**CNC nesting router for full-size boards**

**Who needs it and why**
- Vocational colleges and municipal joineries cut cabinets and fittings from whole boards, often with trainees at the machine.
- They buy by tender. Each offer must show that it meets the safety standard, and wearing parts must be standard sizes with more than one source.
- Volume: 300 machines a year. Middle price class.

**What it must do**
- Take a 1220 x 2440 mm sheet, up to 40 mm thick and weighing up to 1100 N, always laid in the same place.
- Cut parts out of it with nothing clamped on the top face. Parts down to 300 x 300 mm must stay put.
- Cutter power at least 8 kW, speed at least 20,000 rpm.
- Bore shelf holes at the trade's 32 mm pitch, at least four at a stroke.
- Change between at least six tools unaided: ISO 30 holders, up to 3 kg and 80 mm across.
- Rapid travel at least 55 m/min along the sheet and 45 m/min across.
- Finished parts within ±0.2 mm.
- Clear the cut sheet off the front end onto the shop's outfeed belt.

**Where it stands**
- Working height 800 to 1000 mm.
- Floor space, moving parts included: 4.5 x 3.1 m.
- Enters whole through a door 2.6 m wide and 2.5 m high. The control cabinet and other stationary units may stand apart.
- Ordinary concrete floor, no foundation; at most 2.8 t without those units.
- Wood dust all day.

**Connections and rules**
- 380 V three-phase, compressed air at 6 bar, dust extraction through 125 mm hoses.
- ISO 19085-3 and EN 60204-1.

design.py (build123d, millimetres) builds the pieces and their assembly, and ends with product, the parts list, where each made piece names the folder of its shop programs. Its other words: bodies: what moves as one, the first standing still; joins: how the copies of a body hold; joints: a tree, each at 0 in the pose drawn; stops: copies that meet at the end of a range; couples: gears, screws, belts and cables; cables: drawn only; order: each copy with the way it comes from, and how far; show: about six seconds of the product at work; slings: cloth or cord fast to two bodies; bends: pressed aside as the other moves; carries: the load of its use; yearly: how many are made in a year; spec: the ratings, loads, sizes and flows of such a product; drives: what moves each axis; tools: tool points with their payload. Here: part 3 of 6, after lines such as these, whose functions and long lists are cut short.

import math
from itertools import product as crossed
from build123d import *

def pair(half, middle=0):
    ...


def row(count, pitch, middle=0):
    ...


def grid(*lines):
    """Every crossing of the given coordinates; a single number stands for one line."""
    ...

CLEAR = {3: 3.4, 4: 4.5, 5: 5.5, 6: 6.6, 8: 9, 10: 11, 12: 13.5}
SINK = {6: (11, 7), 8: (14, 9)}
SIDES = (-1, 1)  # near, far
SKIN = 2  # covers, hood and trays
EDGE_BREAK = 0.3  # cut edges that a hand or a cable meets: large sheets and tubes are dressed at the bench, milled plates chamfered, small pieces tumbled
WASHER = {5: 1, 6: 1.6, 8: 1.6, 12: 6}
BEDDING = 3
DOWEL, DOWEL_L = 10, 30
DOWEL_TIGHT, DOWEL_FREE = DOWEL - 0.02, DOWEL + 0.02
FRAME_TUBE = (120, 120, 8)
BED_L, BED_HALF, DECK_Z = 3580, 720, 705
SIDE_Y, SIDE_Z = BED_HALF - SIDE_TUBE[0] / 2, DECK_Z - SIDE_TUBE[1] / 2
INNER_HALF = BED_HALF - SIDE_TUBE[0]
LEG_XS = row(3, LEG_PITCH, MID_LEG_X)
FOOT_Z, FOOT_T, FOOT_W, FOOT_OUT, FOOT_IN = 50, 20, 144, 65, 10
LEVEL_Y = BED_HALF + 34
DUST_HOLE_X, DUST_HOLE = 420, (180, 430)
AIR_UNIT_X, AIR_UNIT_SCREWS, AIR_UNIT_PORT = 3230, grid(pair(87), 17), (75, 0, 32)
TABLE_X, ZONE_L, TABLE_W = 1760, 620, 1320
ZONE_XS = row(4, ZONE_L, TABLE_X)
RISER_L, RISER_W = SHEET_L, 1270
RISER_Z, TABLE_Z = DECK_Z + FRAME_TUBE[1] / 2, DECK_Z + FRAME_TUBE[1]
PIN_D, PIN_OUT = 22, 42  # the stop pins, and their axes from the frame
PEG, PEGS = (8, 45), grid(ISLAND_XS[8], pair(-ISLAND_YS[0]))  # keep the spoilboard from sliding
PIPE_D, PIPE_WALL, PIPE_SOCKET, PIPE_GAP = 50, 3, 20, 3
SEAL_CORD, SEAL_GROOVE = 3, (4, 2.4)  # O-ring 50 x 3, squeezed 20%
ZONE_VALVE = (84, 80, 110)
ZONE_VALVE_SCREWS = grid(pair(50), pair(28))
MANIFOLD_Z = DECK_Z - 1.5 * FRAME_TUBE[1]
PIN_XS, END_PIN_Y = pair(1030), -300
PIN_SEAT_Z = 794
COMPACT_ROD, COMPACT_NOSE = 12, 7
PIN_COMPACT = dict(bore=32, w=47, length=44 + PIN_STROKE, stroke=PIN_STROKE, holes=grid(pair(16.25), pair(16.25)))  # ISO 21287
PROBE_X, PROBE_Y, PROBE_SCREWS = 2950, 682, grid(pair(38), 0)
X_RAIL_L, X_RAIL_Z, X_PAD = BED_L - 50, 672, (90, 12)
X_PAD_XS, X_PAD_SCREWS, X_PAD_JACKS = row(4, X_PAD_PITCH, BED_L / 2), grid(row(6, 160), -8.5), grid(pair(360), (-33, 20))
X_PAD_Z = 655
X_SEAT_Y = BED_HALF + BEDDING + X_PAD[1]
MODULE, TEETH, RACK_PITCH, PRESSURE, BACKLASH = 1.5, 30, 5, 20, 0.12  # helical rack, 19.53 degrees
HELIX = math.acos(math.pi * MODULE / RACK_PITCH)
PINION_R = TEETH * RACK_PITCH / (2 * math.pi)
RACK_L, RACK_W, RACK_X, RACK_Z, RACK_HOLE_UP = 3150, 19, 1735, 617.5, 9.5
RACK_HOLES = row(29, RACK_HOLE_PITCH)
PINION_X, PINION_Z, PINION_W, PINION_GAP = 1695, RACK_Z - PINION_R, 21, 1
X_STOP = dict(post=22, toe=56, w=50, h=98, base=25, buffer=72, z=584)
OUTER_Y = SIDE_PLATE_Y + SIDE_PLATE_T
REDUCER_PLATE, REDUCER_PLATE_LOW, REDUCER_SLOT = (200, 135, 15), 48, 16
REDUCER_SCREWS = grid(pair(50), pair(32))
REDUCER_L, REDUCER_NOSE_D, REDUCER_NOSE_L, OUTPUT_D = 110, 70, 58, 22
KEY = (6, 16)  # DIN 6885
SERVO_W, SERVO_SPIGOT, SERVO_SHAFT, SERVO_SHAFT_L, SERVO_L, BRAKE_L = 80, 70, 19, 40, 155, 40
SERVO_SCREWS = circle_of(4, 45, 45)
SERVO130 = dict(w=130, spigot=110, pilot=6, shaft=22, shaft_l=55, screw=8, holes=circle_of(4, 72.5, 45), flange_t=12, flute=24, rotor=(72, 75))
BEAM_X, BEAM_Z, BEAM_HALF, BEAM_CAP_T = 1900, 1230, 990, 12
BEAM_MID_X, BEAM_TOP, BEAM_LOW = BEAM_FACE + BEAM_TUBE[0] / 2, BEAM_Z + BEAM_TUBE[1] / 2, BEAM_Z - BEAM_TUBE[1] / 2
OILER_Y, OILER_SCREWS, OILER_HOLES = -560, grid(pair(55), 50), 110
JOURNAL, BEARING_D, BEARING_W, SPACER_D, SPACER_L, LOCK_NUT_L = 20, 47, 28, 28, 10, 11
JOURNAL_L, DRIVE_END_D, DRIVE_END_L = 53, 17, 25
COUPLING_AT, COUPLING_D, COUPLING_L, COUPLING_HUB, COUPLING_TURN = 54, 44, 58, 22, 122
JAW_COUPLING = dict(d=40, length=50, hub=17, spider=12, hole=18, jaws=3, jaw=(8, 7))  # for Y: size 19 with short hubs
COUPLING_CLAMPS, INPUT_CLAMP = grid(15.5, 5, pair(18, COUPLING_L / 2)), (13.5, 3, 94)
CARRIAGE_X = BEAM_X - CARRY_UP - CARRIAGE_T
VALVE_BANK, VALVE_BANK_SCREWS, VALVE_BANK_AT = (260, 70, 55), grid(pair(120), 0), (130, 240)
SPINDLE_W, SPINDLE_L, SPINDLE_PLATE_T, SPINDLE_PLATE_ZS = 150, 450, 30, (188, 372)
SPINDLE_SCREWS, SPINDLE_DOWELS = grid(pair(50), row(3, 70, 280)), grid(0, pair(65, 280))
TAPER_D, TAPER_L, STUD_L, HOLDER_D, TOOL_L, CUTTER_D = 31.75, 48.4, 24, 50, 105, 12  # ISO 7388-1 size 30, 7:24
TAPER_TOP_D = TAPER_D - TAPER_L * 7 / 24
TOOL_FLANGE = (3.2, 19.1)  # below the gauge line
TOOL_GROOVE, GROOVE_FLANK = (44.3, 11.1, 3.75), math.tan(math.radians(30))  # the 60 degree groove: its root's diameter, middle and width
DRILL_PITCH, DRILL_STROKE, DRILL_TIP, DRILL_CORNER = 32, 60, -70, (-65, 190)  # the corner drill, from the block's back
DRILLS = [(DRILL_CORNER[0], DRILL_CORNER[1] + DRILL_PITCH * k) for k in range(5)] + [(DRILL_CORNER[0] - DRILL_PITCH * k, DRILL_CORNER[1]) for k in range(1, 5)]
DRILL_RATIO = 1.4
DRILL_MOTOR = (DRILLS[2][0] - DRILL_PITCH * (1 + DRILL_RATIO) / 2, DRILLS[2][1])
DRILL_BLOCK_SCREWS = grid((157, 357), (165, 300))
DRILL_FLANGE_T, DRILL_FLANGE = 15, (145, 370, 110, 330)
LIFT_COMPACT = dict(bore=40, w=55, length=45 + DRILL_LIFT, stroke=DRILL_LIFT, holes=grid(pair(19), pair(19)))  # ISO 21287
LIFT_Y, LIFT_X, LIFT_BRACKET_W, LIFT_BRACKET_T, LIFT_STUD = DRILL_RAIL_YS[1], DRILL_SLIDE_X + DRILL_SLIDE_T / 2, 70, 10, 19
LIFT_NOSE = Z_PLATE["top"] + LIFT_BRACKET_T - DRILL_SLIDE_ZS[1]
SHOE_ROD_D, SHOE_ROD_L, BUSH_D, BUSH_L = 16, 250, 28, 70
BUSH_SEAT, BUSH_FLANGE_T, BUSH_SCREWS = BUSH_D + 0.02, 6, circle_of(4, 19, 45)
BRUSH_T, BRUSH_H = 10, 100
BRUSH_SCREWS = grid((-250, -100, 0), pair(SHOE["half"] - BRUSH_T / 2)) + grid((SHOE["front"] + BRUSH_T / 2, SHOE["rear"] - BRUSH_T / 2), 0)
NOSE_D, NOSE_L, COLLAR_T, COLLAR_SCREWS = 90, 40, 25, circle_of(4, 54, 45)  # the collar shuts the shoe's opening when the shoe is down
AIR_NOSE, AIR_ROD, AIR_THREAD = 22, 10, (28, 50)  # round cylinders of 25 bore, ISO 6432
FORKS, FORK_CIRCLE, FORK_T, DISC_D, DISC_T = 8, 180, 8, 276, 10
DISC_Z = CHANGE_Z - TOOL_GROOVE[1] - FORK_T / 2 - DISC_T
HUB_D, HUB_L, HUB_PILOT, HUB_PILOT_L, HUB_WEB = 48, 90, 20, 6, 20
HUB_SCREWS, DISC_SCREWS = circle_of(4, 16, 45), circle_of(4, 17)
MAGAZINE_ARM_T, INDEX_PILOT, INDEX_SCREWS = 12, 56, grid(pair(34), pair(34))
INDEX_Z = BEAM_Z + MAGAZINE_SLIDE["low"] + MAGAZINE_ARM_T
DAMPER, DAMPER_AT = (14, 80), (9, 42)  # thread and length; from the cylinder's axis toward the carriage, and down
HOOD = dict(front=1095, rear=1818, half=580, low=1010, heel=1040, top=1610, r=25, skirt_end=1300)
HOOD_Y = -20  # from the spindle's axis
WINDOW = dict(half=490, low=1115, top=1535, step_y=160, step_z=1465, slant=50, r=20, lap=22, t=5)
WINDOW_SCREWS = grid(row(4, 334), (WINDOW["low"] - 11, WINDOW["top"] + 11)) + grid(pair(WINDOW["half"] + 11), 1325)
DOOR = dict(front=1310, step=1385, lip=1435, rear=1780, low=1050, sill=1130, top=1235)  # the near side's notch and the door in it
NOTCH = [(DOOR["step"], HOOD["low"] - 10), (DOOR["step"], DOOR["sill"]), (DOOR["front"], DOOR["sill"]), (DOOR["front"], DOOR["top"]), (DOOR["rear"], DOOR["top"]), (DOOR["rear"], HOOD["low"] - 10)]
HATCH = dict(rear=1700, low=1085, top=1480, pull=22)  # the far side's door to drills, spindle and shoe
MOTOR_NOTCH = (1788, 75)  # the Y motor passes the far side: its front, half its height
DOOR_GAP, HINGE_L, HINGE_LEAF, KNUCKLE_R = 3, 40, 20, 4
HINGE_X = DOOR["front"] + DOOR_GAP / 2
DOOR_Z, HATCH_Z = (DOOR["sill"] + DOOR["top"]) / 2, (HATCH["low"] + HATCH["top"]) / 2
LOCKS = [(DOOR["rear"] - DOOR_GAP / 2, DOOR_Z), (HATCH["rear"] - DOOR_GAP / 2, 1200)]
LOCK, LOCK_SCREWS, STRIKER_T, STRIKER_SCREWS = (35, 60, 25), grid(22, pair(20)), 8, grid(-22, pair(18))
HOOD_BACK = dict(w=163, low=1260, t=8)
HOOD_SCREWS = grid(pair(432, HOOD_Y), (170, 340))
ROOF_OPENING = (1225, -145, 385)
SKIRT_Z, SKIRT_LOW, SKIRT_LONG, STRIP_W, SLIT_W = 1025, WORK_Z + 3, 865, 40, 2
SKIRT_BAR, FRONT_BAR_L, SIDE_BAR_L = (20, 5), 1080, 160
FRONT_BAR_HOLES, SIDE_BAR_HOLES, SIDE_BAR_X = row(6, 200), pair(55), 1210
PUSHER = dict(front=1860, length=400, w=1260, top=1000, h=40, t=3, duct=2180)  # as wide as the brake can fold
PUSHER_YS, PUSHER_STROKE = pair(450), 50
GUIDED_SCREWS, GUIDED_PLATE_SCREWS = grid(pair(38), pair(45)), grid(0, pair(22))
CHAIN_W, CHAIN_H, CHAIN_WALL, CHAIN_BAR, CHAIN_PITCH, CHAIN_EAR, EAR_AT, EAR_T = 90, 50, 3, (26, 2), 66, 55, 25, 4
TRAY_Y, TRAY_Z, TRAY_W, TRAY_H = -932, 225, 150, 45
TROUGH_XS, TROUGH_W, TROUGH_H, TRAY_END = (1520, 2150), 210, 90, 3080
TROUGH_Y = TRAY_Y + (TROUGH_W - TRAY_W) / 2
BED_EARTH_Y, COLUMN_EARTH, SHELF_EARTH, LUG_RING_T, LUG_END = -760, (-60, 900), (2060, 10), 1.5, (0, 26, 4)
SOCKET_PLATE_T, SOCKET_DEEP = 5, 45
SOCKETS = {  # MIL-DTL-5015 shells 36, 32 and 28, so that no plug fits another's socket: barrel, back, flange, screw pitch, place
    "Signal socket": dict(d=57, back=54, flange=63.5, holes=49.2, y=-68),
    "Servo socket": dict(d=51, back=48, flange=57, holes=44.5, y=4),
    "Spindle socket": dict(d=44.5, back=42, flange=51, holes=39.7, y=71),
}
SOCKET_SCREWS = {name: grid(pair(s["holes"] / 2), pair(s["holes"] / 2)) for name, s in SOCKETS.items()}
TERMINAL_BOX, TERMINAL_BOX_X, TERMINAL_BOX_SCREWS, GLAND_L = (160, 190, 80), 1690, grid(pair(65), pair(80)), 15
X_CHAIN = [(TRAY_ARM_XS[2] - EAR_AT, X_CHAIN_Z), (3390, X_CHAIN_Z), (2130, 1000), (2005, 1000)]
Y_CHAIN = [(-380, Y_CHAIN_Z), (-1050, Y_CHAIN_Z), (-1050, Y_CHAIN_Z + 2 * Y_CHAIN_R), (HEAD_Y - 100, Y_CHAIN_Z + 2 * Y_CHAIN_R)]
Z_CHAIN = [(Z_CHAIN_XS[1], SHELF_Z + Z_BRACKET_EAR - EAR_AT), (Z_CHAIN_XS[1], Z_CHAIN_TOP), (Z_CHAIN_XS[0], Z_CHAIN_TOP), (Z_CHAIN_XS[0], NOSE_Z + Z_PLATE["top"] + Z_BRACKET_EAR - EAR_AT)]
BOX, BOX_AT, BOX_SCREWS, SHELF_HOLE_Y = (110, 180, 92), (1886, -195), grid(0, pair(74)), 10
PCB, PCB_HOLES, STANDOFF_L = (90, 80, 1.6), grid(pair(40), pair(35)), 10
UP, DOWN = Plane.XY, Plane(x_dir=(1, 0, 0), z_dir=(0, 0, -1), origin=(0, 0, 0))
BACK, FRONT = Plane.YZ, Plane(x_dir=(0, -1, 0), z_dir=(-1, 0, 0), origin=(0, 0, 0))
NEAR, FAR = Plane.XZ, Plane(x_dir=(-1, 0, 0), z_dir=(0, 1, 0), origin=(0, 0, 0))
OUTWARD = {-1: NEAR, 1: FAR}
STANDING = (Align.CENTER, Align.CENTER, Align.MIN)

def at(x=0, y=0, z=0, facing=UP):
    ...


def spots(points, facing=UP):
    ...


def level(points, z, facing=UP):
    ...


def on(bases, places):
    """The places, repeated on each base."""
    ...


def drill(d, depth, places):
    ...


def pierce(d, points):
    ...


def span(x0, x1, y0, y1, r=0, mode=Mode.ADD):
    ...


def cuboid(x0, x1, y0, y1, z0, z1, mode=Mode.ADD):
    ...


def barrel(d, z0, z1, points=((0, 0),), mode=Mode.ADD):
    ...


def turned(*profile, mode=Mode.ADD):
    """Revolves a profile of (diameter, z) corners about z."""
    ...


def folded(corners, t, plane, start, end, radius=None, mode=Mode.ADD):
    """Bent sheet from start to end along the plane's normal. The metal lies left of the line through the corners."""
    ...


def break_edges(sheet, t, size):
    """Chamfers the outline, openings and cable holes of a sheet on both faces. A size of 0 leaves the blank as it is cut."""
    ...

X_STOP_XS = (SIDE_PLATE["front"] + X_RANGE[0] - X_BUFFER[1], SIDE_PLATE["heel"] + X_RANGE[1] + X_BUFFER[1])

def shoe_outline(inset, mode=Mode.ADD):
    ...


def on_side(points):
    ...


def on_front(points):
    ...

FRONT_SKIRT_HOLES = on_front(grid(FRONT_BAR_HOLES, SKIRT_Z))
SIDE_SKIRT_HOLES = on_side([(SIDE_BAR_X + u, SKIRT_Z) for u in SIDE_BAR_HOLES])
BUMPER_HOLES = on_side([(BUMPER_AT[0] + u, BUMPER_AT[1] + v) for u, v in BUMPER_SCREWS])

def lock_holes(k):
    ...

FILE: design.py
def make_hood(edge=EDGE_BREAK):
    h, w = HOOD, WINDOW
    deep, half = h["rear"] - h["front"], h["half"]
    with BuildPart() as hood:
        folded([(deep, half), (0, half), (0, -half), (deep, -half)], SKIN, Plane.XY, 0, h["top"] - h["low"], radius=h["r"] - SKIN)
        with BuildSketch(Plane.YZ) as opening:
            Polygon(*on_front([(-w["half"], w["low"]), (w["half"], w["low"]), (w["half"], w["step_z"]), (w["step_y"] + w["slant"], w["step_z"]), (w["step_y"], w["top"]), (-w["half"], w["top"])]), align=None)
            fillet(opening.vertices(), w["r"])
            with Locations(*on_front(WINDOW_SCREWS), *FRONT_SKIRT_HOLES):
                Circle(CLEAR[5] / 2)
        extrude(amount=SKIN, mode=Mode.SUBTRACT)
        with BuildSketch(Plane.XZ):  # both sides step up to pass the uprights' ribs
            span(h["skirt_end"] - h["front"], deep + 20, -20, h["heel"] - h["low"], 8)
            with Locations(*SIDE_SKIRT_HOLES):
                Circle(CLEAR[5] / 2)
        extrude(amount=half, both=True, mode=Mode.SUBTRACT)
        with BuildSketch(Plane.XZ.offset(half)):  # the near side opens to the tool disc
            Polygon(*on_side(NOTCH), align=None)
            with Locations(*lock_holes(0), *BUMPER_HOLES):
                Circle(CLEAR[5] / 2)
        extrude(amount=SKIN, dir=(0, 1, 0), mode=Mode.SUBTRACT)
        with BuildSketch(Plane.XZ.offset(-half)):  # the far side opens to the drills, and lets the Y motor pass
            span(DOOR["front"] - h["front"], HATCH["rear"] - h["front"], HATCH["low"] - h["low"], HATCH["top"] - h["low"], 6)
            span(MOTOR_NOTCH[0] - h["front"], deep + 20, *pair(MOTOR_NOTCH[1], BEAM_Z - h["low"]), 8)
            with Locations(*lock_holes(1)):
                Circle(CLEAR[5] / 2)
        extrude(amount=SKIN, mode=Mode.SUBTRACT)
        break_edges(hood, SKIN, edge)
    return hood.part


def make_hood_roof(edge=EDGE_BREAK):
    half, deep = HOOD["half"] - SKIN, CARRIAGE_X - HOOD["front"]
    x, near, far = ROOF_OPENING
    with BuildPart() as roof:
        with BuildSketch() as outline:
            span(SKIN, deep, -half, half)
            fillet(outline.vertices().group_by(Axis.X)[0], HOOD["r"] - SKIN)
            span(x - HOOD["front"], deep + 50, near - HOOD_Y, far - HOOD_Y, 40, Mode.SUBTRACT)
        extrude(amount=SKIN)
        break_edges(roof, SKIN, edge)
    return roof.part


def make_hood_back(edge=EDGE_BREAK):
    half = HOOD["half"] - SKIN
    with BuildPart() as back:
        with BuildSketch():
            span(half - HOOD_BACK["w"], half, 0, HOOD["top"] - SKIN - HOOD_BACK["low"], 2)
            pierce(6, [(y - HOOD_Y, BEAM_Z + z - HOOD_BACK["low"]) for y, z in HOOD_SCREWS if y > 0])
        extrude(amount=HOOD_BACK["t"])
        break_edges(back, HOOD_BACK["t"], edge)
    return back.part


def make_window():
    w = WINDOW
    with BuildPart() as pane:
        with BuildSketch():
            span(*pair(w["half"] + w["lap"]), w["low"] - w["lap"] - HOOD["low"], w["top"] + w["lap"] - HOOD["low"], 8)
            pierce(7, on_front(WINDOW_SCREWS))
        extrude(amount=w["t"])
    return pane.part


def make_magazine_door(edge=EDGE_BREAK):
    """It lies flush in the notch, drawn from its hinges with its outside on z = 0, and is pulled by its lower edge."""
    d, free = DOOR, LOCKS[0][0] - HINGE_X
    with BuildPart() as door:
        with BuildSketch() as outline:
            span(DOOR_GAP / 2, free - DOOR_GAP / 2, d["sill"] + DOOR_GAP - DOOR_Z, d["top"] - DOOR_GAP - DOOR_Z)
            span(d["lip"] - HINGE_X, free - DOOR_GAP / 2, d["low"] - DOOR_Z, 0)
            fillet(outline.vertices(), 4)
            pierce(CLEAR[5], [(free + u, v) for u, v in STRIKER_SCREWS])
        extrude(amount=-SKIN)
        break_edges(door, SKIN, edge)
    return door.part


def make_service_door(edge=EDGE_BREAK):
    """Drawn like the magazine door, with y downward; its free edge is folded out as a pull."""
    free, half = LOCKS[1][0] - HINGE_X, (HATCH["top"] - HATCH["low"]) / 2 - DOOR_GAP
    with BuildPart() as door:
        folded([(DOOR_GAP / 2, -SKIN), (free - DOOR_GAP / 2, -SKIN), (free - DOOR_GAP / 2, HATCH["pull"])], SKIN, Plane.XZ, -half, half)
        drill(CLEAR[5], SKIN, level([(free + u, HATCH_Z - LOCKS[1][1] + v) for u, v in STRIKER_SCREWS], 0))
        break_edges(door, SKIN, edge)
    return door.part


def make_skirt():
    """One slit strip, laid round the hood's corners. The strips over the table end at the spoilboard instead of lying on it"""
    half, deep = HOOD["half"] - SKIN, HOOD["skirt_end"] - HOOD["front"] - 6
    low, long, top = SKIRT_LOW - HOOD["low"], SKIRT_LONG - HOOD["low"], HOOD["heel"] - HOOD["low"] + 6
    slits = row(28, STRIP_W)
    with BuildPart() as skirt:
        folded([(deep, half), (SKIN, half), (SKIN, -half), (deep, -half)], SKIN, Plane.XY, long, top, radius=HOOD["r"] - 2 * SKIN)
        cuboid(0, deep, slits[1], half, long, low, Mode.SUBTRACT)
        with BuildSketch(Plane.YZ):
            with Locations(*grid(slits, long / 2 - 2)):
                Rectangle(SLIT_W, -long)
            with Locations(*FRONT_SKIRT_HOLES):
                Circle(CLEAR[5] / 2)
        extrude(amount=2 * SKIN, mode=Mode.SUBTRACT)
        with BuildSketch(Plane.XZ):
            with Locations(*grid([deep - STRIP_W * k for k in range(1, 5)], long / 2 - 2)):
                Rectangle(SLIT_W, -long)
            with Locations(*SIDE_SKIRT_HOLES):
                Circle(CLEAR[5] / 2)
        extrude(amount=half, both=True, mode=Mode.SUBTRACT)
    return skirt.part


def skirt_bar(length, holes):
    with BuildPart() as bar:
        Box(length, *SKIRT_BAR, align=STANDING)
        drill(5, SKIRT_BAR[1], level(grid(holes, 0), SKIRT_BAR[1]))
    return bar.part


def make_front_skirt_bar():
    return skirt_bar(FRONT_BAR_L, FRONT_BAR_HOLES)


def make_side_skirt_bar():
    return skirt_bar(SIDE_BAR_L, SIDE_BAR_HOLES)


# ---------------------------------------------------------------- Bought units
def rail_section(size, length, play=0, mode=Mode.ADD):
    w, n, h = size["w"] / 2 + play, size["waist"] / 2 + play, size["h"]
    half = [(w, -play), (w, h * 0.45), (n, h * 0.58), (n, h * 0.68), (w, h * 0.8), (w, h * 0.95 + play), (w - h * 0.05, h + play)]
    with BuildSketch(Plane.YZ.offset(-length / 2)) as section:
        Polygon(*half, *[(-u, v) for u, v in half[::-1]], align=None)
    extrude(section.sketch, amount=length, mode=mode)


def profile_rail(size, length, holes):
    with BuildPart() as rail:
        rail_section(size, length)
        drill(CLEAR[size["screw"]], size["h"], level(grid(holes, 0), size["h"]))
        drill(SINK[size["screw"]][0], size["sink"], level(grid(holes, 0), size["h"]))
    return rail.part


def guide_block(size):
    with BuildPart() as block:
        cuboid(*pair(size["steel"] / 2), *pair(size["block_w"] / 2), size["gap"], size["top"])
        cuboid(*pair(size["block_l"] / 2), *pair(size["block_w"] / 2 - 1), size["gap"], size["top"] - 2)  # end caps with wipers
        rail_section(size, size["block_l"], 0.05, Mode.SUBTRACT)
        drill(size["screw"], size["deep"], level(grid(pair(size["holes"] / 2), pair(size["holes"] / 2)), size["top"]))
    return block.part


FLANK = math.atan(math.tan(math.radians(PRESSURE)) / math.cos(HELIX))  # pressure angle across the teeth


def make_rack():
    """Pitch line on y = 0, teeth toward -y, its seat on z = 0."""
    back, tip, root = RACK_W - MODULE, -MODULE, 1.25 * MODULE
    half = lambda y: RACK_PITCH / 4 + BACKLASH / 2 - y * math.tan(FLANK)
    gaps = row(RACK_L // RACK_PITCH - 1, RACK_PITCH)
    teeth = [point for x in gaps for point in ((x - half(tip), tip), (x - half(root), root), (x + half(root), root), (x + half(tip), tip))]
    with BuildPart() as rack:
        with BuildSketch():
            Polygon((-RACK_L / 2, tip), *teeth, (RACK_L / 2, tip), (RACK_L / 2, back), (-RACK_L / 2, back), align=None)
        extrude(amount=RACK_W / math.cos(HELIX), dir=(math.sin(HELIX), 0, math.cos(HELIX)), clean=False)
        with Locations(*level(grid(RACK_HOLES, RACK_HOLE_UP), RACK_W)):
            CounterBoreHole(CLEAR[6] / 2, SINK[6][0] / 2, SINK[6][1], RACK_W)
    return rack.part


def make_pinion():
    base, tip, root = PINION_R * math.cos(FLANK), PINION_R + MODULE, PINION_R - 1.25 * MODULE
    involute = lambda r: math.tan(math.acos(base / r)) - math.acos(base / r)
    half = lambda r: (RACK_PITCH / 4 - BACKLASH / 2) / PINION_R + involute(PINION_R) - involute(max(r, base))
    twist = -math.tan(HELIX) / PINION_R
    point = lambda r, k, way: Vector(r, 0).rotate(Axis.Z, math.degrees(math.pi / 2 + 2 * math.pi * k / TEETH + way * half(r) + twist * PINION_GAP))
    with BuildPart() as pinion:
        with BuildSketch(Plane.XY.offset(PINION_GAP)) as wheel:
            with BuildLine():
                for k in range(TEETH):
                    for way in (-1, 1):
                        ThreePointArc(*[point(r, k, way) for r in (root, PINION_R, tip)])
                    Line(point(tip, k, -1), point(tip, k, 1))
                    Line(point(root, k, 1), point(root, k + 1, -1))
            make_face()
        add(Solid.extrude_linear_with_rotation(wheel.sketch.face(), (0, 0, PINION_GAP), (0, 0, PINION_W), math.degrees(twist * PINION_W)))
        barrel(OUTPUT_D + 0.02, 0, 2 * PINION_W, mode=Mode.SUBTRACT)
        cuboid(*pair(KEY[0] / 2), 0, OUTPUT_D / 2 + 2.8, 0, 2 * PINION_W, Mode.SUBTRACT)
    return pinion.part


DRIVE_Y = OUTER_Y + REDUCER_PLATE[2]
OUTPUT_END = X_SEAT_Y + PINION_GAP - DRIVE_Y
KEY_Z = OUTPUT_END + PINION_W / 2


def make_reducer():
    with BuildPart() as reducer:
        barrel(REDUCER_NOSE_D, -REDUCER_NOSE_L, 0)
        cuboid(-60, 60, -44, 44, 0, 10)
        barrel(SERVO_W, 10, 75)
        cuboid(*pair(SERVO_W / 2), *pair(SERVO_W / 2), 75, REDUCER_L)
        turned((0, -REDUCER_NOSE_L), (30.1, -REDUCER_NOSE_L), (30.1, 14.9), (62, 14.9), (62, 42), (12.1, 42), (12.1, 63.9), (40, 63.9), (40, REDUCER_L - 4), (SERVO_SPIGOT + 0.04, REDUCER_L - 4), (SERVO_SPIGOT + 0.04, REDUCER_L), (0, REDUCER_L), mode=Mode.SUBTRACT)
        drill(CLEAR[6], 10, level(REDUCER_SCREWS, 10))
        drill(6, 14, level(SERVO_SCREWS, REDUCER_L))
        drill(8.5, SERVO_W / 2, [at(INPUT_CLAMP[0], SERVO_W / 2, INPUT_CLAMP[2], FAR)])  # to reach the clamp screw
    return reducer.part


def key_outline():
    with BuildSketch(Plane.XZ.offset(3.5 - OUTPUT_D / 2)) as outline:
        with Locations((0, KEY_Z)):
            SlotOverall(KEY[1], KEY[0], rotation=90)
    return outline.sketch


def make_reducer_output():
    with BuildPart() as output:
        turned((0, OUTPUT_END + 0.5), (OUTPUT_D, OUTPUT_END + 0.5), (OUTPUT_D, OUTPUT_END + PINION_W), (30, OUTPUT_END + PINION_W), (30, 15), (60, 15), (60, 38), (18.2, 38), (18.2, 24), (0, 24))
        extrude(key_outline(), amount=-KEY[0], mode=Mode.SUBTRACT)
        drill(8, 19, [at(z=OUTPUT_END + 0.5, facing=DOWN)])
    return output.part


def make_pinion_key():
    with BuildPart() as key:
        extrude(key_outline(), amount=-KEY[0])
    return key.part


def clamp_seats(screw, seats):
    """A screw across a slit: counterbore, clearance and thread."""
    drill(2 * screw, 20, spots([(x, y + 20, z) for x, y, z in seats], FAR))
    drill(CLEAR[screw], seats[0][1], spots(seats, FAR))
    drill(screw, 20, spots(seats, FAR))


def make_reducer_input():
    with BuildPart() as hub:  # sun gear and clamping hub
        turned((0, 24.1), (18, 24.1), (18, 41.9), (12, 41.9), (12, 64), (36, 64), (36, 104), (SERVO_SHAFT, 104), (SERVO_SHAFT, 69), (0, 69))
        cuboid(0, 20, -0.6, 0.6, 72, 104, Mode.SUBTRACT)
        clamp_seats(4, [INPUT_CLAMP])
    return hub.part


PLUG_OUT, PLUG_Z = 11, 100


def servo(size, length):
    w, (rotor, rotor_l) = size["w"] / 2, size["rotor"]
    with BuildPart() as motor:
        with BuildSketch():
            RectangleRounded(2 * w, 2 * w, 4)
        extrude(amount=length - 25)
        with Locations(*level(grid(pair(w), pair(w)), size["flange_t"])):  # the corners are fluted for the screws
            Box(2 * size["flute"], 2 * size["flute"], length, align=STANDING, mode=Mode.SUBTRACT)
        barrel(SERVO_W - 8, length - 25, length)  # encoder
        barrel(size["spigot"], -size["pilot"], 0)
        cuboid(w, w + 2 * PLUG_OUT, -12, 12, PLUG_Z, PLUG_Z + 28)  # angled plug: power, brake and encoder
        turned((0, -size["pilot"]), (size["shaft"] + 0.1, -size["pilot"]), (size["shaft"] + 0.1, 19.9), (rotor + 1, 19.9), (rotor + 1, 20.1 + rotor_l), (0, 20.1 + rotor_l), mode=Mode.SUBTRACT)
        drill(CLEAR[size["screw"]], size["flange_t"], level(size["holes"], size["flange_t"]))
    return motor.part


def servo_rotor(size):
    d, length = size["rotor"]
    with BuildPart() as rotor:
        turned((0, -size["shaft_l"]), (size["shaft"], -size["shaft_l"]), (size["shaft"], 20), (d, 20), (d, 20 + length), (0, 20 + length))
    return rotor.part


def ball_screw(d, length, both_ends, neck=None):
    """The driven end's shoulder lies on z = 0; the ends are machined to drawing."""
    tail = [(0, -length - JOURNAL_L), (JOURNAL, -length - JOURNAL_L), (JOURNAL, -length)] if both_ends else [(0, -length)]
    end_d, end_l = neck or (d, 0)
    thread = [(end_d, end_l - length), (d, end_l - length), (d, -end_l), (end_d, -end_l)] if neck else []
    with BuildPart() as screw:
        turned(*tail, (end_d - 2, -length), (end_d, 1 - length), *thread, (end_d, 0),
               (JOURNAL, 0), (JOURNAL, JOURNAL_L), (DRIVE_END_D, JOURNAL_L), (DRIVE_END_D, JOURNAL_L + DRIVE_END_L), (0, JOURNAL_L + DRIVE_END_L))
    return screw.part


def ball_nut(size, d):
    with BuildPart() as nut:
        barrel(size["flange"], 0, size["flange_t"])
        cuboid(*pair(size["flats"] / 2), *pair(size["flange"]), 0, size["flange_t"], Mode.INTERSECT)
        barrel(size["d"], size["flange_t"] - size["length"], 0)
        drill(d + 0.2, size["length"], [at(z=size["flange_t"])])
        drill(CLEAR[size["screw"]], size["flange_t"], level(size["holes"], size["flange_t"]))
    return nut.part


def make_inner_ring():
    w = BEARING_W
    with BuildPart() as ring:  # with its two rows of balls
        turned((JOURNAL, 0), (30, 0), (30, 4), (38.9, 4), (38.9, 10), (30, 10), (30, w - 10), (38.9, w - 10), (38.9, w - 4), (30, w - 4), (30, w), (JOURNAL, w))
    return ring.part


def make_outer_ring():
    w = BEARING_W
    with BuildPart() as ring:  # with its seals
        turned((BEARING_D, 0), (39, 0), (39, 1), (31, 1), (31, 3.95), (39, 3.95), (39, w - 3.95), (31, w - 3.95), (31, w - 1), (39, w - 1), (39, w), (BEARING_D, w))
    return ring.part


def make_lock_nut():
    with BuildPart() as nut:
        turned((JOURNAL, 0), (29, 0), (32, 1.5), (32, LOCK_NUT_L), (JOURNAL, LOCK_NUT_L))
        with PolarLocations(16, 4):
            Box(4, 4, 3 * LOCK_NUT_L, mode=Mode.SUBTRACT)
    return nut.part

def make_coupling():
    hub, half, shaft = COUPLING_HUB, COUPLING_L / 2, SERVO_SHAFT
    with BuildPart() as unit:
        turned((DRIVE_END_D, 0), (COUPLING_D, 0), (COUPLING_D, hub - 3), (36, hub - 3), (36, COUPLING_L - hub + 3), (COUPLING_D, COUPLING_L - hub + 3), (COUPLING_D, COUPLING_L), (shaft, COUPLING_L), (shaft, half), (DRIVE_END_D, half))
        for z in pair(half - hub - 1, half):  # two disc packs, which take an offset as well as an angle
            barrel(COUPLING_D, z - 1, z + 1)
        barrel(shaft + 2, hub, COUPLING_L - hub, mode=Mode.SUBTRACT)
        cuboid(0, COUPLING_D, -0.6, 0.6, 0, hub - 1, Mode.SUBTRACT)  # clamping slits
        cuboid(0, COUPLING_D, -0.6, 0.6, COUPLING_L - hub + 1, COUPLING_L, Mode.SUBTRACT)
        clamp_seats(5, COUPLING_CLAMPS)
    return unit.part


def make_y_coupling():
    """Two clamping hubs whose jaws grip a preloaded polyurethane spider; it bears the Y servo's peak torque."""
    j, middle = JAW_COUPLING, COUPLING_L / 2
    ends, faces = pair(j["length"] / 2, middle), pair(j["length"] / 2 - j["hub"], middle)
    with BuildPart() as unit:
        barrel(j["d"], *pair(j["spider"] / 2, middle))
        barrel(j["hole"], *faces, mode=Mode.SUBTRACT)
        for way, end, face, bore in zip(SIDES, ends, faces, (DRIVE_END_D, SERVO130["shaft"])):
            with BuildSketch(Plane.XY.offset(face)):
                with PolarLocations((j["d"] + SERVO130["shaft"]) / 4, j["jaws"], 90 * way):
                    Rectangle(*j["jaw"])
            extrude(amount=middle - face)
            with BuildSketch(Plane.XY.offset(face)):
                Circle(j["d"] / 2)
                pierce(bore, [(0, 0)])
            extrude(amount=end - face)
            cuboid(0, j["d"], -0.6, 0.6, face, end, Mode.SUBTRACT)  # clamping slit
        clamp_seats(5, COUPLING_CLAMPS)
    return unit.part


def make_spindle():
    w = SPINDLE_W / 2
    with BuildPart() as spindle:
        turned((0, 2), (NOSE_D - 4, 2), (NOSE_D, 4), (NOSE_D, NOSE_L), (125, NOSE_L), (125, 70), (0, 70))
        with BuildSketch(Plane.XY.offset(70)) as body:
            Rectangle(SPINDLE_W, SPINDLE_W)
            chamfer(body.vertices(), 15)
            with Locations(*grid(-w, row(7, 15)), *grid(row(7, 15), pair(w))):  # cooling flutes
                Rectangle(6, 6, mode=Mode.SUBTRACT)
        extrude(amount=300)
        with BuildSketch(Plane.XY.offset(370)):  # fan and release piston
            RectangleRounded(SPINDLE_W - 10, SPINDLE_W - 10, 20)
        extrude(amount=SPINDLE_L - 380)
        cuboid(-45, -5, 20, 60, SPINDLE_L - 10, SPINDLE_L)  # socket
        turned((0, 0), (55.1, 0), (55.1, 129.9), (81, 129.9), (81, 290.1), (40.1, 290.1), (40.1, 361), (0, 361), mode=Mode.SUBTRACT)
        drill(8, 18, spots([(w, y, z) for y, z in SPINDLE_SCREWS], BACK))
        drill(DOWEL_TIGHT, DOWEL_L / 2, spots([(w, y, z) for y, z in SPINDLE_DOWELS], BACK))
        drill(5, 14, level(COLLAR_SCREWS, NOSE_L, DOWN))
    return spindle.part


def make_spindle_shaft():
    head, root = TAPER_L + STUD_L - 6, 125
    with BuildPart() as shaft:
        turned((TAPER_D, 0), (55, 0), (55, 130), (80, 130), (80, 290), (40, 290), (40, 360), (0, 360), (0, root), (13.1, root), (13.1, head + 0.05), (12, head - 0.5), (12, head - 2), (14, head - 5), (16, head - 5),
               (16, root), (20, root), (20, TAPER_L), (TAPER_TOP_D, TAPER_L))
        cuboid(-9, 9, -1.5, 1.5, head - 6, root, Mode.SUBTRACT)  # the drawbar's gripper: four fingers that close behind the pull stud
        cuboid(-1.5, 1.5, -9, 9, head - 6, root, Mode.SUBTRACT)
    return shaft.part


def make_tool():
    (root, middle, width), (upper, lower), top = TOOL_GROOVE, TOOL_FLANGE, TAPER_L + STUD_L
    mouth = width + (HOLDER_D - root) * GROOVE_FLANK
    groove = [(HOLDER_D, -middle - mouth / 2), (root, -middle - width / 2), (root, width / 2 - middle), (HOLDER_D, mouth / 2 - middle)]
    with BuildPart() as tool:
        turned((0, -TOOL_L), (CUTTER_D, -TOOL_L), (CUTTER_D, -55), (42, -55), (HOLDER_D, -51), (HOLDER_D, -32), (36, -32), (36, -lower), (HOLDER_D, -lower), *groove,
               (HOLDER_D, -upper), (TAPER_D, -upper), (TAPER_D, 0), (TAPER_TOP_D, TAPER_L), (9, TAPER_L), (9, top - 8), (13, top - 6), (13, top - 2), (9, top), (0, top))
        with Locations(*level(grid(pair(CUTTER_D / 2 - 1), 0), -TOOL_L)):  # two flutes
            Cylinder(3, 28, align=STANDING, mode=Mode.SUBTRACT)
    return tool.part


DRILL_GEAR, DRILL_PISTON = (75, 145), (24, 217, 225)  # gear: from, to; piston: bore, from, to
DRILL_PLUG_Z = 470


def make_drill_block():
    (x, y), (mx, my) = DRILL_CORNER, DRILL_MOTOR
    front, far = DRILLS[-1][0], DRILLS[4][1]
    with BuildPart() as block:
        cuboid(front - 25, -DRILL_FLANGE_T, y - 24, far + 26, 0, 155)
        cuboid(-DRILL_FLANGE_T, 0, *DRILL_FLANGE)
        barrel(30, 155, 235, DRILLS)  # an air piston over each drill
        barrel(32, 155, 240, [DRILL_MOTOR])
        with BuildSketch(Plane.XY.offset(240)):
            span(*pair(55, mx), *pair(55, my), 14)
        extrude(amount=220)
        cuboid(mx - 45, mx - 10, my - 50, my - 15, 460, DRILL_PLUG_Z)
        barrel(20.1, 0, DRILL_PISTON[2], DRILLS, Mode.SUBTRACT)
        barrel(DRILL_PISTON[0] + 0.1, DRILL_PISTON[1] - DRILL_STROKE, DRILL_PISTON[2], DRILLS, Mode.SUBTRACT)
        barrel(DRILL_PITCH + 1, DRILL_GEAR[0] - DRILL_STROKE - 1, DRILL_GEAR[1] + 1, DRILLS, Mode.SUBTRACT)
        barrel(DRILL_PITCH * DRILL_RATIO + 1, DRILL_GEAR[0] - 0.1, 85.1, [DRILL_MOTOR], Mode.SUBTRACT)
        barrel(16.1, 85, 280, [DRILL_MOTOR], Mode.SUBTRACT)
        barrel(57, 279.9, 420.1, [DRILL_MOTOR], Mode.SUBTRACT)
        drill(CLEAR[8], DRILL_FLANGE_T, spots([(0, u, v) for u, v in DRILL_BLOCK_SCREWS], BACK))
    return block.part


def make_drill_rotor():
    gear = DRILL_PITCH * DRILL_RATIO - 0.4
    with BuildPart() as rotor:
        turned((0, DRILL_GEAR[0]), (gear, DRILL_GEAR[0]), (gear, 85), (16, 85), (16, 280), (56, 280), (56, 420), (0, 420))
    return rotor.part


def make_drill_spindle():
    gear, (low, top) = DRILL_PITCH - 0.4, DRILL_GEAR
    with BuildPart() as spindle:  # its gear is long enough to stay in mesh over the stroke
        turned((0, DRILL_TIP), (8, DRILL_TIP + 3), (8, -25), (18, -25), (18, -5), (20, -5), (20, low), (gear, low), (gear, top), (10, top), (10, 165), (14, 165), (14, 172), (0, 172))
    return spindle.part


def make_drill_piston():
    bore, low, top = DRILL_PISTON
    foot = DRILL_GEAR[1] + 2
    with BuildPart() as piston:  # it carries the spindle's thrust bearing
        turned((10.1, foot), (20, foot), (20, low), (bore, low), (bore, top), (0, top), (0, 172.05), (14.1, 172.05), (14.1, 164.95), (10.1, 164.95))
    return piston.part


def round_cylinder(stroke):
    back = -47 - stroke
    with BuildPart() as body:
        turned((AIR_ROD + 0.1, AIR_NOSE), (AIR_NOSE, AIR_NOSE), (AIR_NOSE, 0), (30, 0), (30, -17), (26.5, -17), (26.5, back), (30, back), (30, back - 17), (0, back - 17), (0, back), (25, back), (25, -17), (AIR_ROD + 0.1, -17))
        cuboid(-8, 8, -11, 11, back - 41, back - 17)
        drill(8, 16, [at(8, 0, back - 29, BACK)])
        for z in (-32, back + 15):  # a reed switch at each end
            cuboid(13, 20, -3, 3, z - 11, z + 11)
    return body.part


def round_cylinder_rod(stroke):
    with BuildPart() as rod:
        turned((0, -47 - stroke), (24.9, -47 - stroke), (24.9, -17 - stroke), (AIR_ROD, -17 - stroke), (AIR_ROD, AIR_THREAD[1]), (0, AIR_THREAD[1]))
    return rod.part


def make_magazine_damper():
    """Its stop face lies on z = 0, with the rod pushed in; its lock nut bears on the cylinder's block."""
    d, length = DAMPER
    with BuildPart() as damper:
        turned((0, -length), (d, -length), (d, -1), (d - 2, 0), (0, 0))
        with BuildSketch(Plane.XY.offset(-DAMPER_OUT)):
            RegularPolygon(8.5, 6, major_radius=False)
        extrude(amount=5)
    return damper.part


def compact_cylinder(size):
    w, foot, head = size["w"], 8 - size["length"], 28 - size["length"] + size["stroke"]
    with BuildPart() as body:
        with BuildSketch():
            RectangleRounded(w, w, 4)
        extrude(amount=-size["length"])
        turned((0, foot), (size["bore"], foot), (size["bore"], head), (COMPACT_ROD + 0.1, head), (COMPACT_ROD + 0.1, 0), (0, 0), mode=Mode.SUBTRACT)
        drill(6, 12, level(size["holes"], 0))
        for z in (foot + 10, head - 10):  # a reed switch at each end
            cuboid(-3, 3, -w / 2 - 3, -w / 2, z - 11, z + 11)
    return body.part


def compact_rod(size, nose):
    foot = 8 - size["length"]
    turned((0, foot), (size["bore"] - 0.1, foot), (size["bore"] - 0.1, foot + 20), (COMPACT_ROD, foot + 20), (COMPACT_ROD, nose), (0, nose))


def make_pin_cylinder_rod():
    with BuildPart() as rod:
        compact_rod(PIN_COMPACT, COMPACT_NOSE)
        drill(8, 14, [at(z=COMPACT_NOSE)])
    return rod.part


def make_lift_cylinder_rod():
    with BuildPart() as rod:
        compact_rod(LIFT_COMPACT, LIFT_NOSE)
        barrel(10, LIFT_NOSE, LIFT_NOSE + LIFT_STUD)
    return rod.part


GUIDED_L = BEAM_LOW - PUSHER["top"]


def make_pusher_cylinder():
    with BuildPart() as body:
        cuboid(-48, 48, -60, 60, -10, 0)
        cuboid(-24, 24, -60, 60, 15 - GUIDED_L, -10)
        barrel(32, -28 - PUSHER_STROKE, -8, mode=Mode.SUBTRACT)
        barrel(16.1, -GUIDED_L, -8, grid(0, row(3, 42)), Mode.SUBTRACT)
        drill(CLEAR[8], 10, level(GUIDED_SCREWS, 0))
        for z in (-25, -18 - PUSHER_STROKE):  # a reed switch at each end
            cuboid(24, 27, -3, 3, z - 11, z + 11)
    return body.part


def make_pusher_cylinder_rod():
    with BuildPart() as rod:  # piston, two guide rods and their plate
        cuboid(-22, 22, -56, 56, -GUIDED_L, 13 - GUIDED_L)
        barrel(16, 13 - GUIDED_L, -10, grid(0, row(3, 42)))
        barrel(31.9, -28, -8)
        drill(8, 13, level(GUIDED_PLATE_SCREWS, -GUIDED_L, DOWN))
    return rod.part


INDEX_END = DISC_Z + DISC_T + HUB_L - INDEX_Z
INDEX_L = 200


def make_index_motor():
    with BuildPart() as motor:
        cuboid(-42, 42, -42, 42, 0, 8)
        barrel(INDEX_PILOT, -MAGAZINE_ARM_T, 0)
        barrel(60, 8, 95)
        with BuildSketch(Plane.XY.offset(95)):
            RectangleRounded(60, 60, 8)
        extrude(amount=INDEX_L - 95)
        turned((0, -MAGAZINE_ARM_T), (40.1, -MAGAZINE_ARM_T), (40.1, 9.9), (50.1, 9.9), (50.1, 30.1), (0, 30.1), mode=Mode.SUBTRACT)
        drill(CLEAR[5], 8, level(INDEX_SCREWS, 8))
    return motor.part


def make_index_flange():
    with BuildPart() as flange:
        turned((0, INDEX_END), (HUB_D, INDEX_END), (HUB_D, -MAGAZINE_ARM_T - 1), (40, -MAGAZINE_ARM_T - 1), (40, 10), (50, 10), (50, 30), (0, 30))
        drill(5, 14, level(HUB_SCREWS, INDEX_END, DOWN))
    return flange.part


def make_ball_bush():
    bore, top = SHOE_ROD_D + 0.04, BUSH_L - BUSH_FLANGE_T
    with BuildPart() as bush:
        turned((bore, -BUSH_FLANGE_T), (48, -BUSH_FLANGE_T), (48, 0), (BUSH_D, 0), (BUSH_D, top - 0.5), (BUSH_D - 1, top), (bore, top))
        cuboid(*pair(18.5), *pair(18.5), -BUSH_FLANGE_T, top, Mode.INTERSECT)
        drill(CLEAR[4], BUSH_FLANGE_T, level(BUSH_SCREWS, 0))
    return bush.part


def make_brush():
    with BuildPart() as brush:
        with BuildSketch():
            shoe_outline(0)
            shoe_outline(BRUSH_T, Mode.SUBTRACT)
        extrude(amount=-BRUSH_H)
        drill(4, 12, level(BRUSH_SCREWS, 0))
    return brush.part


def buffer(d, h):
    with BuildPart() as pad:
        turned((0, -18), (8, -18), (8, 0), (d, 0), (d, h - 2), (d - 4, h), (0, h))
    return pad.part


def screwed_block(size, screws, screw):
    with BuildPart() as block:
        with BuildSketch():
            RectangleRounded(*size[:2], 2)
        extrude(amount=size[2])
        drill(CLEAR[screw], size[2], level(screws, size[2]))
    return block.part


def make_zone_valve():
    w, deep, h = ZONE_VALVE
    with BuildPart() as valve:
        cuboid(-60, 60, *pair(deep / 2), 0, 10)
        cuboid(*pair(w / 2), *pair(deep / 2), 10, h - PIPE_SOCKET - 5)
        cuboid(-22, 22, -deep / 2 - 50, -deep / 2, 25, 70)  # coil and plug
        barrel(PIPE_D + 12, h - PIPE_SOCKET - 5, h)
        drill(PIPE_D + 0.2, PIPE_SOCKET, [at(z=h)])
        drill(PIPE_D - 2 * PIPE_WALL, h, [at(z=h)])
        drill(CLEAR[6], 10, level(ZONE_VALVE_SCREWS, 10))
        (inner, outer), deep = pair(SEAL_GROOVE[0], PIPE_D + SEAL_CORD), SEAL_GROOVE[1]
        turned((inner, 0), (outer, 0), (outer, deep), (inner, deep), mode=Mode.SUBTRACT)
    return valve.part


def make_valve_seal():
    with BuildPart() as seal:
        Torus((PIPE_D + SEAL_CORD) / 2, SEAL_CORD / 2)
    return seal.part


def make_board_peg():
    with BuildPart() as peg:
        barrel(PEG[0], 0, PEG[1])
        chamfer(peg.edges().filter_by(GeomType.CIRCLE), 1)
    return peg.part


def make_earth_lug():
    with BuildPart() as lug:
        barrel(12, 0, LUG_RING_T)
        cuboid(-4, 4, 0, LUG_END[1], 0, LUG_RING_T)
        cuboid(-4, 4, 12, LUG_END[1], 0, 2 * LUG_END[2])
        drill(6.4, LUG_RING_T, [at(z=LUG_RING_T)])
    return lug.part


def make_window_washer():
    with BuildPart() as washer:
        turned((5.3, 0), (15, 0), (15, WASHER[5]), (5.3, WASHER[5]))
    return washer.part


def make_valve_bank():
    length, w, h = VALVE_BANK
    with BuildPart() as bank:
        cuboid(*pair(length / 2), *pair(w / 2), 0, 8)
        cuboid(*pair(length / 2 - 20), *pair(w / 2), 8, 25)
        with Locations(*level(grid(row(16, 13.5), 0), 25)):
            Box(12, w, h - 25, align=STANDING)
        drill(CLEAR[5], 8, level(VALVE_BANK_SCREWS, 8))
    return bank.part


def make_probe():
    with BuildPart() as probe:
        cuboid(-48, 48, -15, 15, 0, 10)
        turned((0, 10), (28, 10), (28, 135), (40, 135), (40, 165), (14, 165), (14, 172), (24, 172), (24, 180), (0, 180))
        drill(CLEAR[6], 10, level(PROBE_SCREWS, 10))
    return probe.part


def make_oiler():
    with BuildPart() as oiler:
        cuboid(-65, 65, 20, 70, 0, 6)
        with BuildSketch(Plane.XZ.offset(-70)):  # pump over its tank
            span(-45, 45, 0, 95, 12)
        extrude(amount=150)
        drill(CLEAR[6], 6, level(OILER_SCREWS, 6))
    return oiler.part


def make_stop_button():
    with BuildPart() as button:
        turned((0, -47), (20, -47), (20, -13), (22, -13), (22, 0), (29.5, 0), (29.5, 11), (18, 11), (18, 20), (40, 20), (40, 31), (34, 37), (20, 39), (0, 39))
    return button.part


def make_button_nut():
    with BuildPart() as nut:
        turned((22, 0), (29, 0), (29, 6), (22, 6))
        with PolarLocations(14.5, 12):
            Cylinder(1.4, 14, mode=Mode.SUBTRACT)
    return nut.part


def socket(name):
    s = SOCKETS[name]
    with BuildPart() as shell:  # with its sealed backshell and gland
        turned((0, -SOCKET_DEEP), (s["back"] - 12, -SOCKET_DEEP), (s["back"] - 12, 12 - SOCKET_DEEP), (s["back"], 12 - SOCKET_DEEP), (s["back"], 0), (s["d"], 0), (s["d"], 22), (s["d"] - 6, 22), (s["d"] - 6, 8), (0, 8))
        with BuildSketch():
            RectangleRounded(s["flange"], s["flange"], 5)
            pierce(CLEAR[4], SOCKET_SCREWS[name])
        extrude(amount=3)
        cuboid(-2, 2, s["d"] / 2 - 6, s["d"] / 2 - 2, 8, 22)  # key
    return shell.part


def make_terminal_box():
    length, w, h = TERMINAL_BOX
    with BuildPart() as box:
        for inset, low, top in ((0, 0, h - 16), (1, h - 16, h - 15), (0, h - 15, h)):  # base, seal and lid
            with BuildSketch(Plane.XY.offset(low)):
                RectangleRounded(length - 2 * inset, w - 2 * inset, 8 - inset)
            extrude(amount=top - low)
        cuboid(length / 2, length / 2 + GLAND_L, *pair(w / 2 - 10), 6, h - 17)  # the entry frame seals and grips each cable
        with Locations(*spots([(-length / 2, -s["y"], TROUGH_H / 2 - SKIN) for s in SOCKETS.values()], FRONT)):
            Cylinder(17, GLAND_L, align=STANDING)
        drill(5, 12, level(TERMINAL_BOX_SCREWS, 0, DOWN))
    return box.part


def make_air_unit():
    with BuildPart() as unit:
        cuboid(-95, 95, -25, 25, 0, 4)
        for x in row(3, 50):  # lockable inlet, filter and regulator, dump valve with the pressure switch
            cuboid(x - 25, x + 25, -30, 30, 4, 56 + 4 * (x == 0))
        with Locations(at(0, -30, 32, NEAR)):
            Cylinder(20, 95, align=STANDING)  # bowl
        with Locations(*spots(grid(row(3, 50), 30, 32), FAR)):
            Cylinder(15, 35, align=STANDING)  # knobs and coil
        barrel(40, 60, 75)  # gauge
        with Locations(at(-75, 0, 32, FRONT)):
            Cylinder(6, 30, align=STANDING)  # the plug for the shop's air hose
        drill(CLEAR[6], 4, level(AIR_UNIT_SCREWS, 4))
    return unit.part


def hinge_half(way, knuckles):
    """A leaf on z = 0 with its knuckles; the pin lies along y."""
    cuboid(way * (KNUCKLE_R + 0.5), way * HINGE_LEAF, *pair(HINGE_L / 2), 0, SKIN)
    for low, high in knuckles:
        cuboid(way * DOOR_GAP / 2, way * HINGE_LEAF, low, high, 0, SKIN)
        with Locations(at(0, low, KNUCKLE_R, FAR)):
            Cylinder(KNUCKLE_R - 0.2, high - low, align=STANDING)


def make_hinge_pin_leaf():
    with BuildPart() as leaf:
        hinge_half(-1, [(-HINGE_L / 2, -HINGE_L / 4), (HINGE_L / 4, HINGE_L / 2)])
        with Locations(at(0, 0, KNUCKLE_R, FAR)):
            Cylinder(2, HINGE_L)
    return leaf.part


def make_hinge_door_leaf():
    with BuildPart() as leaf:
        hinge_half(1, [pair(HINGE_L / 4 - 0.1)])
        drill(4.1, HINGE_L, [at(0, HINGE_L / 2, KNUCKLE_R, FAR)])
    return leaf.part


def make_guard_lock():
    """Behind the hood's wall, from the door's free edge; its magnet holds the striker."""
    reach, length, deep = LOCK
    with BuildPart() as lock:
        cuboid(DOOR_GAP, reach, *pair(length / 2), -SKIN - deep, -SKIN)
        cuboid(-reach, DOOR_GAP, *pair(length / 2), -SKIN - deep, -SKIN - STRIKER_T)
        drill(5, 10, level(LOCK_SCREWS, -SKIN))
    return lock.part


def make_lock_striker():
    with BuildPart() as striker:
        cuboid(-LOCK[0], -8, *pair(LOCK[1] / 2 - 2), -SKIN - STRIKER_T, -SKIN)
        drill(5, STRIKER_T, level(STRIKER_SCREWS, -SKIN))
    return striker.part


def make_standoff():
    with BuildPart() as standoff:
        with BuildSketch():
            RegularPolygon(2.75, 6, major_radius=False)
        extrude(amount=STANDOFF_L)
        barrel(3, -6, 0)
        drill(3, 7, [at(z=STANDOFF_L)])
    return standoff.part


def make_cover_spacer():
    with BuildPart() as spacer:
        turned((5.3, 0), (10, 0), (10, BOX[2] - SKIN), (5.3, BOX[2] - SKIN))
    return spacer.part


def make_dowel():
    with BuildPart() as dowel:
        barrel(DOWEL, 0, DOWEL_L)
        chamfer(dowel.edges().filter_by(GeomType.CIRCLE), 1)
    return dowel.part


def grommet(hole, bore):
    lip = 2 * hole - bore
    with BuildPart() as ring:
        turned((bore, 2), (lip, 2), (lip, 0), (hole, 0), (hole, -SKIN), (lip, -SKIN), (lip, -SKIN - 2), (bore, -SKIN - 2))
    return ring.part


def rounded(corners, radius):
    """A line through the corners with a bend at each: (point, direction) where each straight begins and ends."""
    points = [Vector(*corner) for corner in corners]
    ways = [(b - a).normalized() for a, b in zip(points, points[1:])]
    marks = [(points[0], ways[0])]
    for point, before, after in zip(points[1:], ways, ways[1:]):
        back = radius * math.tan(math.radians(before.get_angle(after)) / 2)
        marks += [(point - before * back, before), (point + after * back, after)]
    return [*marks, (points[-1], ways[-1])]


def chain_ears(corners, sides):
    """Where the two end brackets are screwed down, from the chain's fixed end; z points away from the seat."""
    marks = rounded([Vector(*corner) - Vector(*corners[0]) for corner in corners], 1)
    ends = [(marks[0][0] + marks[0][1] * EAR_AT, marks[0][1]), (marks[-1][0] - marks[-1][1] * EAR_AT, marks[-1][1])]
    return [Location(Plane(origin=point + way.rotate(Axis.Z, 90) * side * CHAIN_H / 2, x_dir=way, z_dir=way.rotate(Axis.Z, -90) * side)) for (point, way), side in zip(ends, sides)]


EAR_HOLES = level(grid(0, pair(CHAIN_EAR)), EAR_T)
X_EARS, Y_EARS, Z_EARS = chain_ears(X_CHAIN, (-1, 1)), chain_ears(Y_CHAIN, (1, -1)), chain_ears(Z_CHAIN, (1, 1))


def cable_chain(corners, radius, ears):
    """A drag chain: inner and outer side plates on pivots, with stops for its radius and against bending back, and two cross bars to a link."""
    marks = rounded([Vector(*corner) - Vector(*corners[0]) for corner in corners], radius)
    path = Wire([Edge.make_tangent_arc(a, way, b) if k % 2 else Edge.make_line(a, b) for k, ((a, way), (b, _)) in enumerate(zip(marks, marks[1:])) if (b - a).length > 0.01])
    count = round((path.length - 2 * EAR_AT) / CHAIN_PITCH)
    pitch = (path.length - 2 * EAR_AT) / count
    pivots = [path @ (s / path.length) for s in row(count + 1, pitch, path.length / 2)]
    links = [Location(Plane(origin=(a + b) / 2, x_dir=b - a, z_dir=(0, 0, 1))) for a, b in zip(pivots, pivots[1:])]
    sides = lambda inset, width: (Plane.XY.offset(inset - CHAIN_W / 2), Plane.XY.offset(CHAIN_W / 2 - inset - width))
    with BuildPart() as chain:
        for k in (0, 1):
            with BuildSketch(*sides(k * CHAIN_WALL, CHAIN_WALL)):
                with Locations(*links[k::2]):
                    RectangleRounded(pitch + CHAIN_H - 2, CHAIN_H - 1, CHAIN_H / 2 - 3)
                if k == 0:
                    pierce(14, pivots[1:-1])
            extrude(amount=CHAIN_WALL)
        with BuildSketch(Plane.XY.offset(1 - CHAIN_W / 2)):
            with Locations(*on(links, level(grid(0, pair((CHAIN_H - CHAIN_BAR[1]) / 2)), 0))):
                Rectangle(*CHAIN_BAR)
        extrude(amount=CHAIN_W - 2)
        with Locations(*ears):
            Box(30, 2 * CHAIN_EAR + 20, EAR_T, align=STANDING)
        drill(CLEAR[6], EAR_T, on(ears, EAR_HOLES))
    return chain.part


def fastener(name):
    """ISO screws, nuts and washers by their name, such as ISO4762 M8x25."""
    standard, size = name.split()
    d, length = (float(v) for v in (size[1:] + "x0").split("x")[:2])
    flats = {5: 8, 6: 10, 10: 16, 20: 30}
    with BuildPart() as part:
        if standard == "ISO7089":
            turned((d * 1.05, 0), (2 * d, 0), (2 * d, WASHER[d]), (d * 1.05, WASHER[d]))
        elif standard in ("ISO7040", "ISO4035", "ISO4017"):
            with BuildSketch():
                RegularPolygon(flats[d] / 2, 6, major_radius=False)
            extrude(amount={"ISO7040": 0.9, "ISO4035": 0.5, "ISO4017": 0.625}[standard] * d)
            if standard == "ISO7040":  # collar with the nylon insert
                barrel(flats[d] - 0.6, 0, {5: 6.2, 6: 7}[d])
            barrel(d, -length, 0) if standard == "ISO4017" else barrel(d, 0, 2 * d, mode=Mode.SUBTRACT)
        else:
            head, key = {3: (5.5, 2.5), 4: (7, 3), 5: (8.5, 4), 6: (10, 5), 8: (13, 6), 12: (18, 10)}[d]
            crown = [(head, 0), (head, 0.9 * d), (head - 0.2 * d, d), (0, d)]
            if standard == "ISO7380":
                head, key = {4: (7.6, 2.5), 5: (9.5, 3), 6: (10.5, 4)}[d]
                crown = [(head, 0), (head, 0.08 * d), (0.8 * head, 0.37 * d), (0.45 * head, 0.55 * d), (0, 0.55 * d)]
            turned((0, -length), (d - 1.2, -length), (d, 0.6 - length), (d, 0), *crown)
            with BuildSketch(Plane.XY.offset(crown[-1][1])):
                RegularPolygon(key / 2, 6, major_radius=False)
            extrude(amount=-0.55 * crown[-1][1], mode=Mode.SUBTRACT)
    return part.part


def make_beam_washer():
    with BuildPart() as washer:
        turned((13, 0), (30, 0), (30, WASHER[12]), (13, WASHER[12]))
    return washer.part


def make_end_washer():
    with BuildPart() as washer:
        turned((8.4, 0), (28, 0), (28, 3), (8.4, 3))
    return washer.part


# ---------------------------------------------------------------- Where every copy stands
def aimed(origin, x_dir, z_dir):
    return Location(Plane(origin=origin, x_dir=x_dir, z_dir=z_dir))


def both_sides(x, y, z, thickness):
    """A flat piece on each side of the machine, its inner face y from the middle."""
    return [at(x, -y, z, NEAR), at(x, y + thickness, z, NEAR)]


def outward(x, y, z):
    return [at(x, side * y, z, OUTWARD[side]) for side in SIDES]


def outside(points, y):
    """Screws at (x, z) on both sides of the machine, heads outward."""
    return [at(x, side * y, z, OUTWARD[side]) for side in SIDES for x, z in points]


def rail_screws(rails, holes, size):
    return on(rails, level(grid(holes, 0), size["h"] - size["sink"]))


HALF_TURN, QUARTER_TURN = Rot(0, 0, 180), Rot(0, 0, 90)
TURNED = {-1: Rot(0, 0, 0), 1: HALF_TURN}
FEET = [Pos(x, side * SIDE_Y, FOOT_Z) * TURNED[side] for side in SIDES for x in LEG_XS]
LEVELLERS = grid(LEG_XS, pair(LEVEL_Y))
ZONES = spots(grid(ZONE_XS, 0, TABLE_Z))
ZONE_VALVES = spots(grid(ZONE_XS, 0, MANIFOLD_Z + FRAME_TUBE[1] / 2))
PINS = [*spots(grid([TABLE_X + x for x in PIN_XS], -RISER_W / 2, PIN_SEAT_Z)), Pos(TABLE_X + RISER_L / 2, END_PIN_Y, PIN_SEAT_Z) * QUARTER_TURN]
PIN_AXES = on(PINS, [Pos(0, -PIN_OUT)])
HOPPER = Pos(DUST_HOLE_X, 0, DECK_Z)
SOCKET_PLATE = at(TROUGH_XS[0], TROUGH_Y, TRAY_Z, FRONT)
SOCKETS_AT = {name: SOCKET_PLATE * Pos(size["y"], TROUGH_H / 2, SOCKET_PLATE_T) for name, size in SOCKETS.items()}
TERMINAL_BOX_AT, AIR_UNIT = Pos(TERMINAL_BOX_X, TROUGH_Y, TRAY_Z + SKIN), at(AIR_UNIT_X, -INNER_HALF, SIDE_Z, FAR)
X_RAILS, RACKS = outward(BED_L / 2, X_SEAT_Y, X_RAIL_Z), outward(RACK_X, X_SEAT_Y, RACK_Z)
X_PADS = [at(x, side * (BED_HALF + BEDDING), X_PAD_Z, OUTWARD[side]) for side in SIDES for x in X_PAD_XS]
X_STOPS = [aimed((x, side * BED_HALF, X_STOP["z"]), (-way, 0, 0), (0, side, 0)) for side in SIDES for x, way in zip(X_STOP_XS, SIDES)]
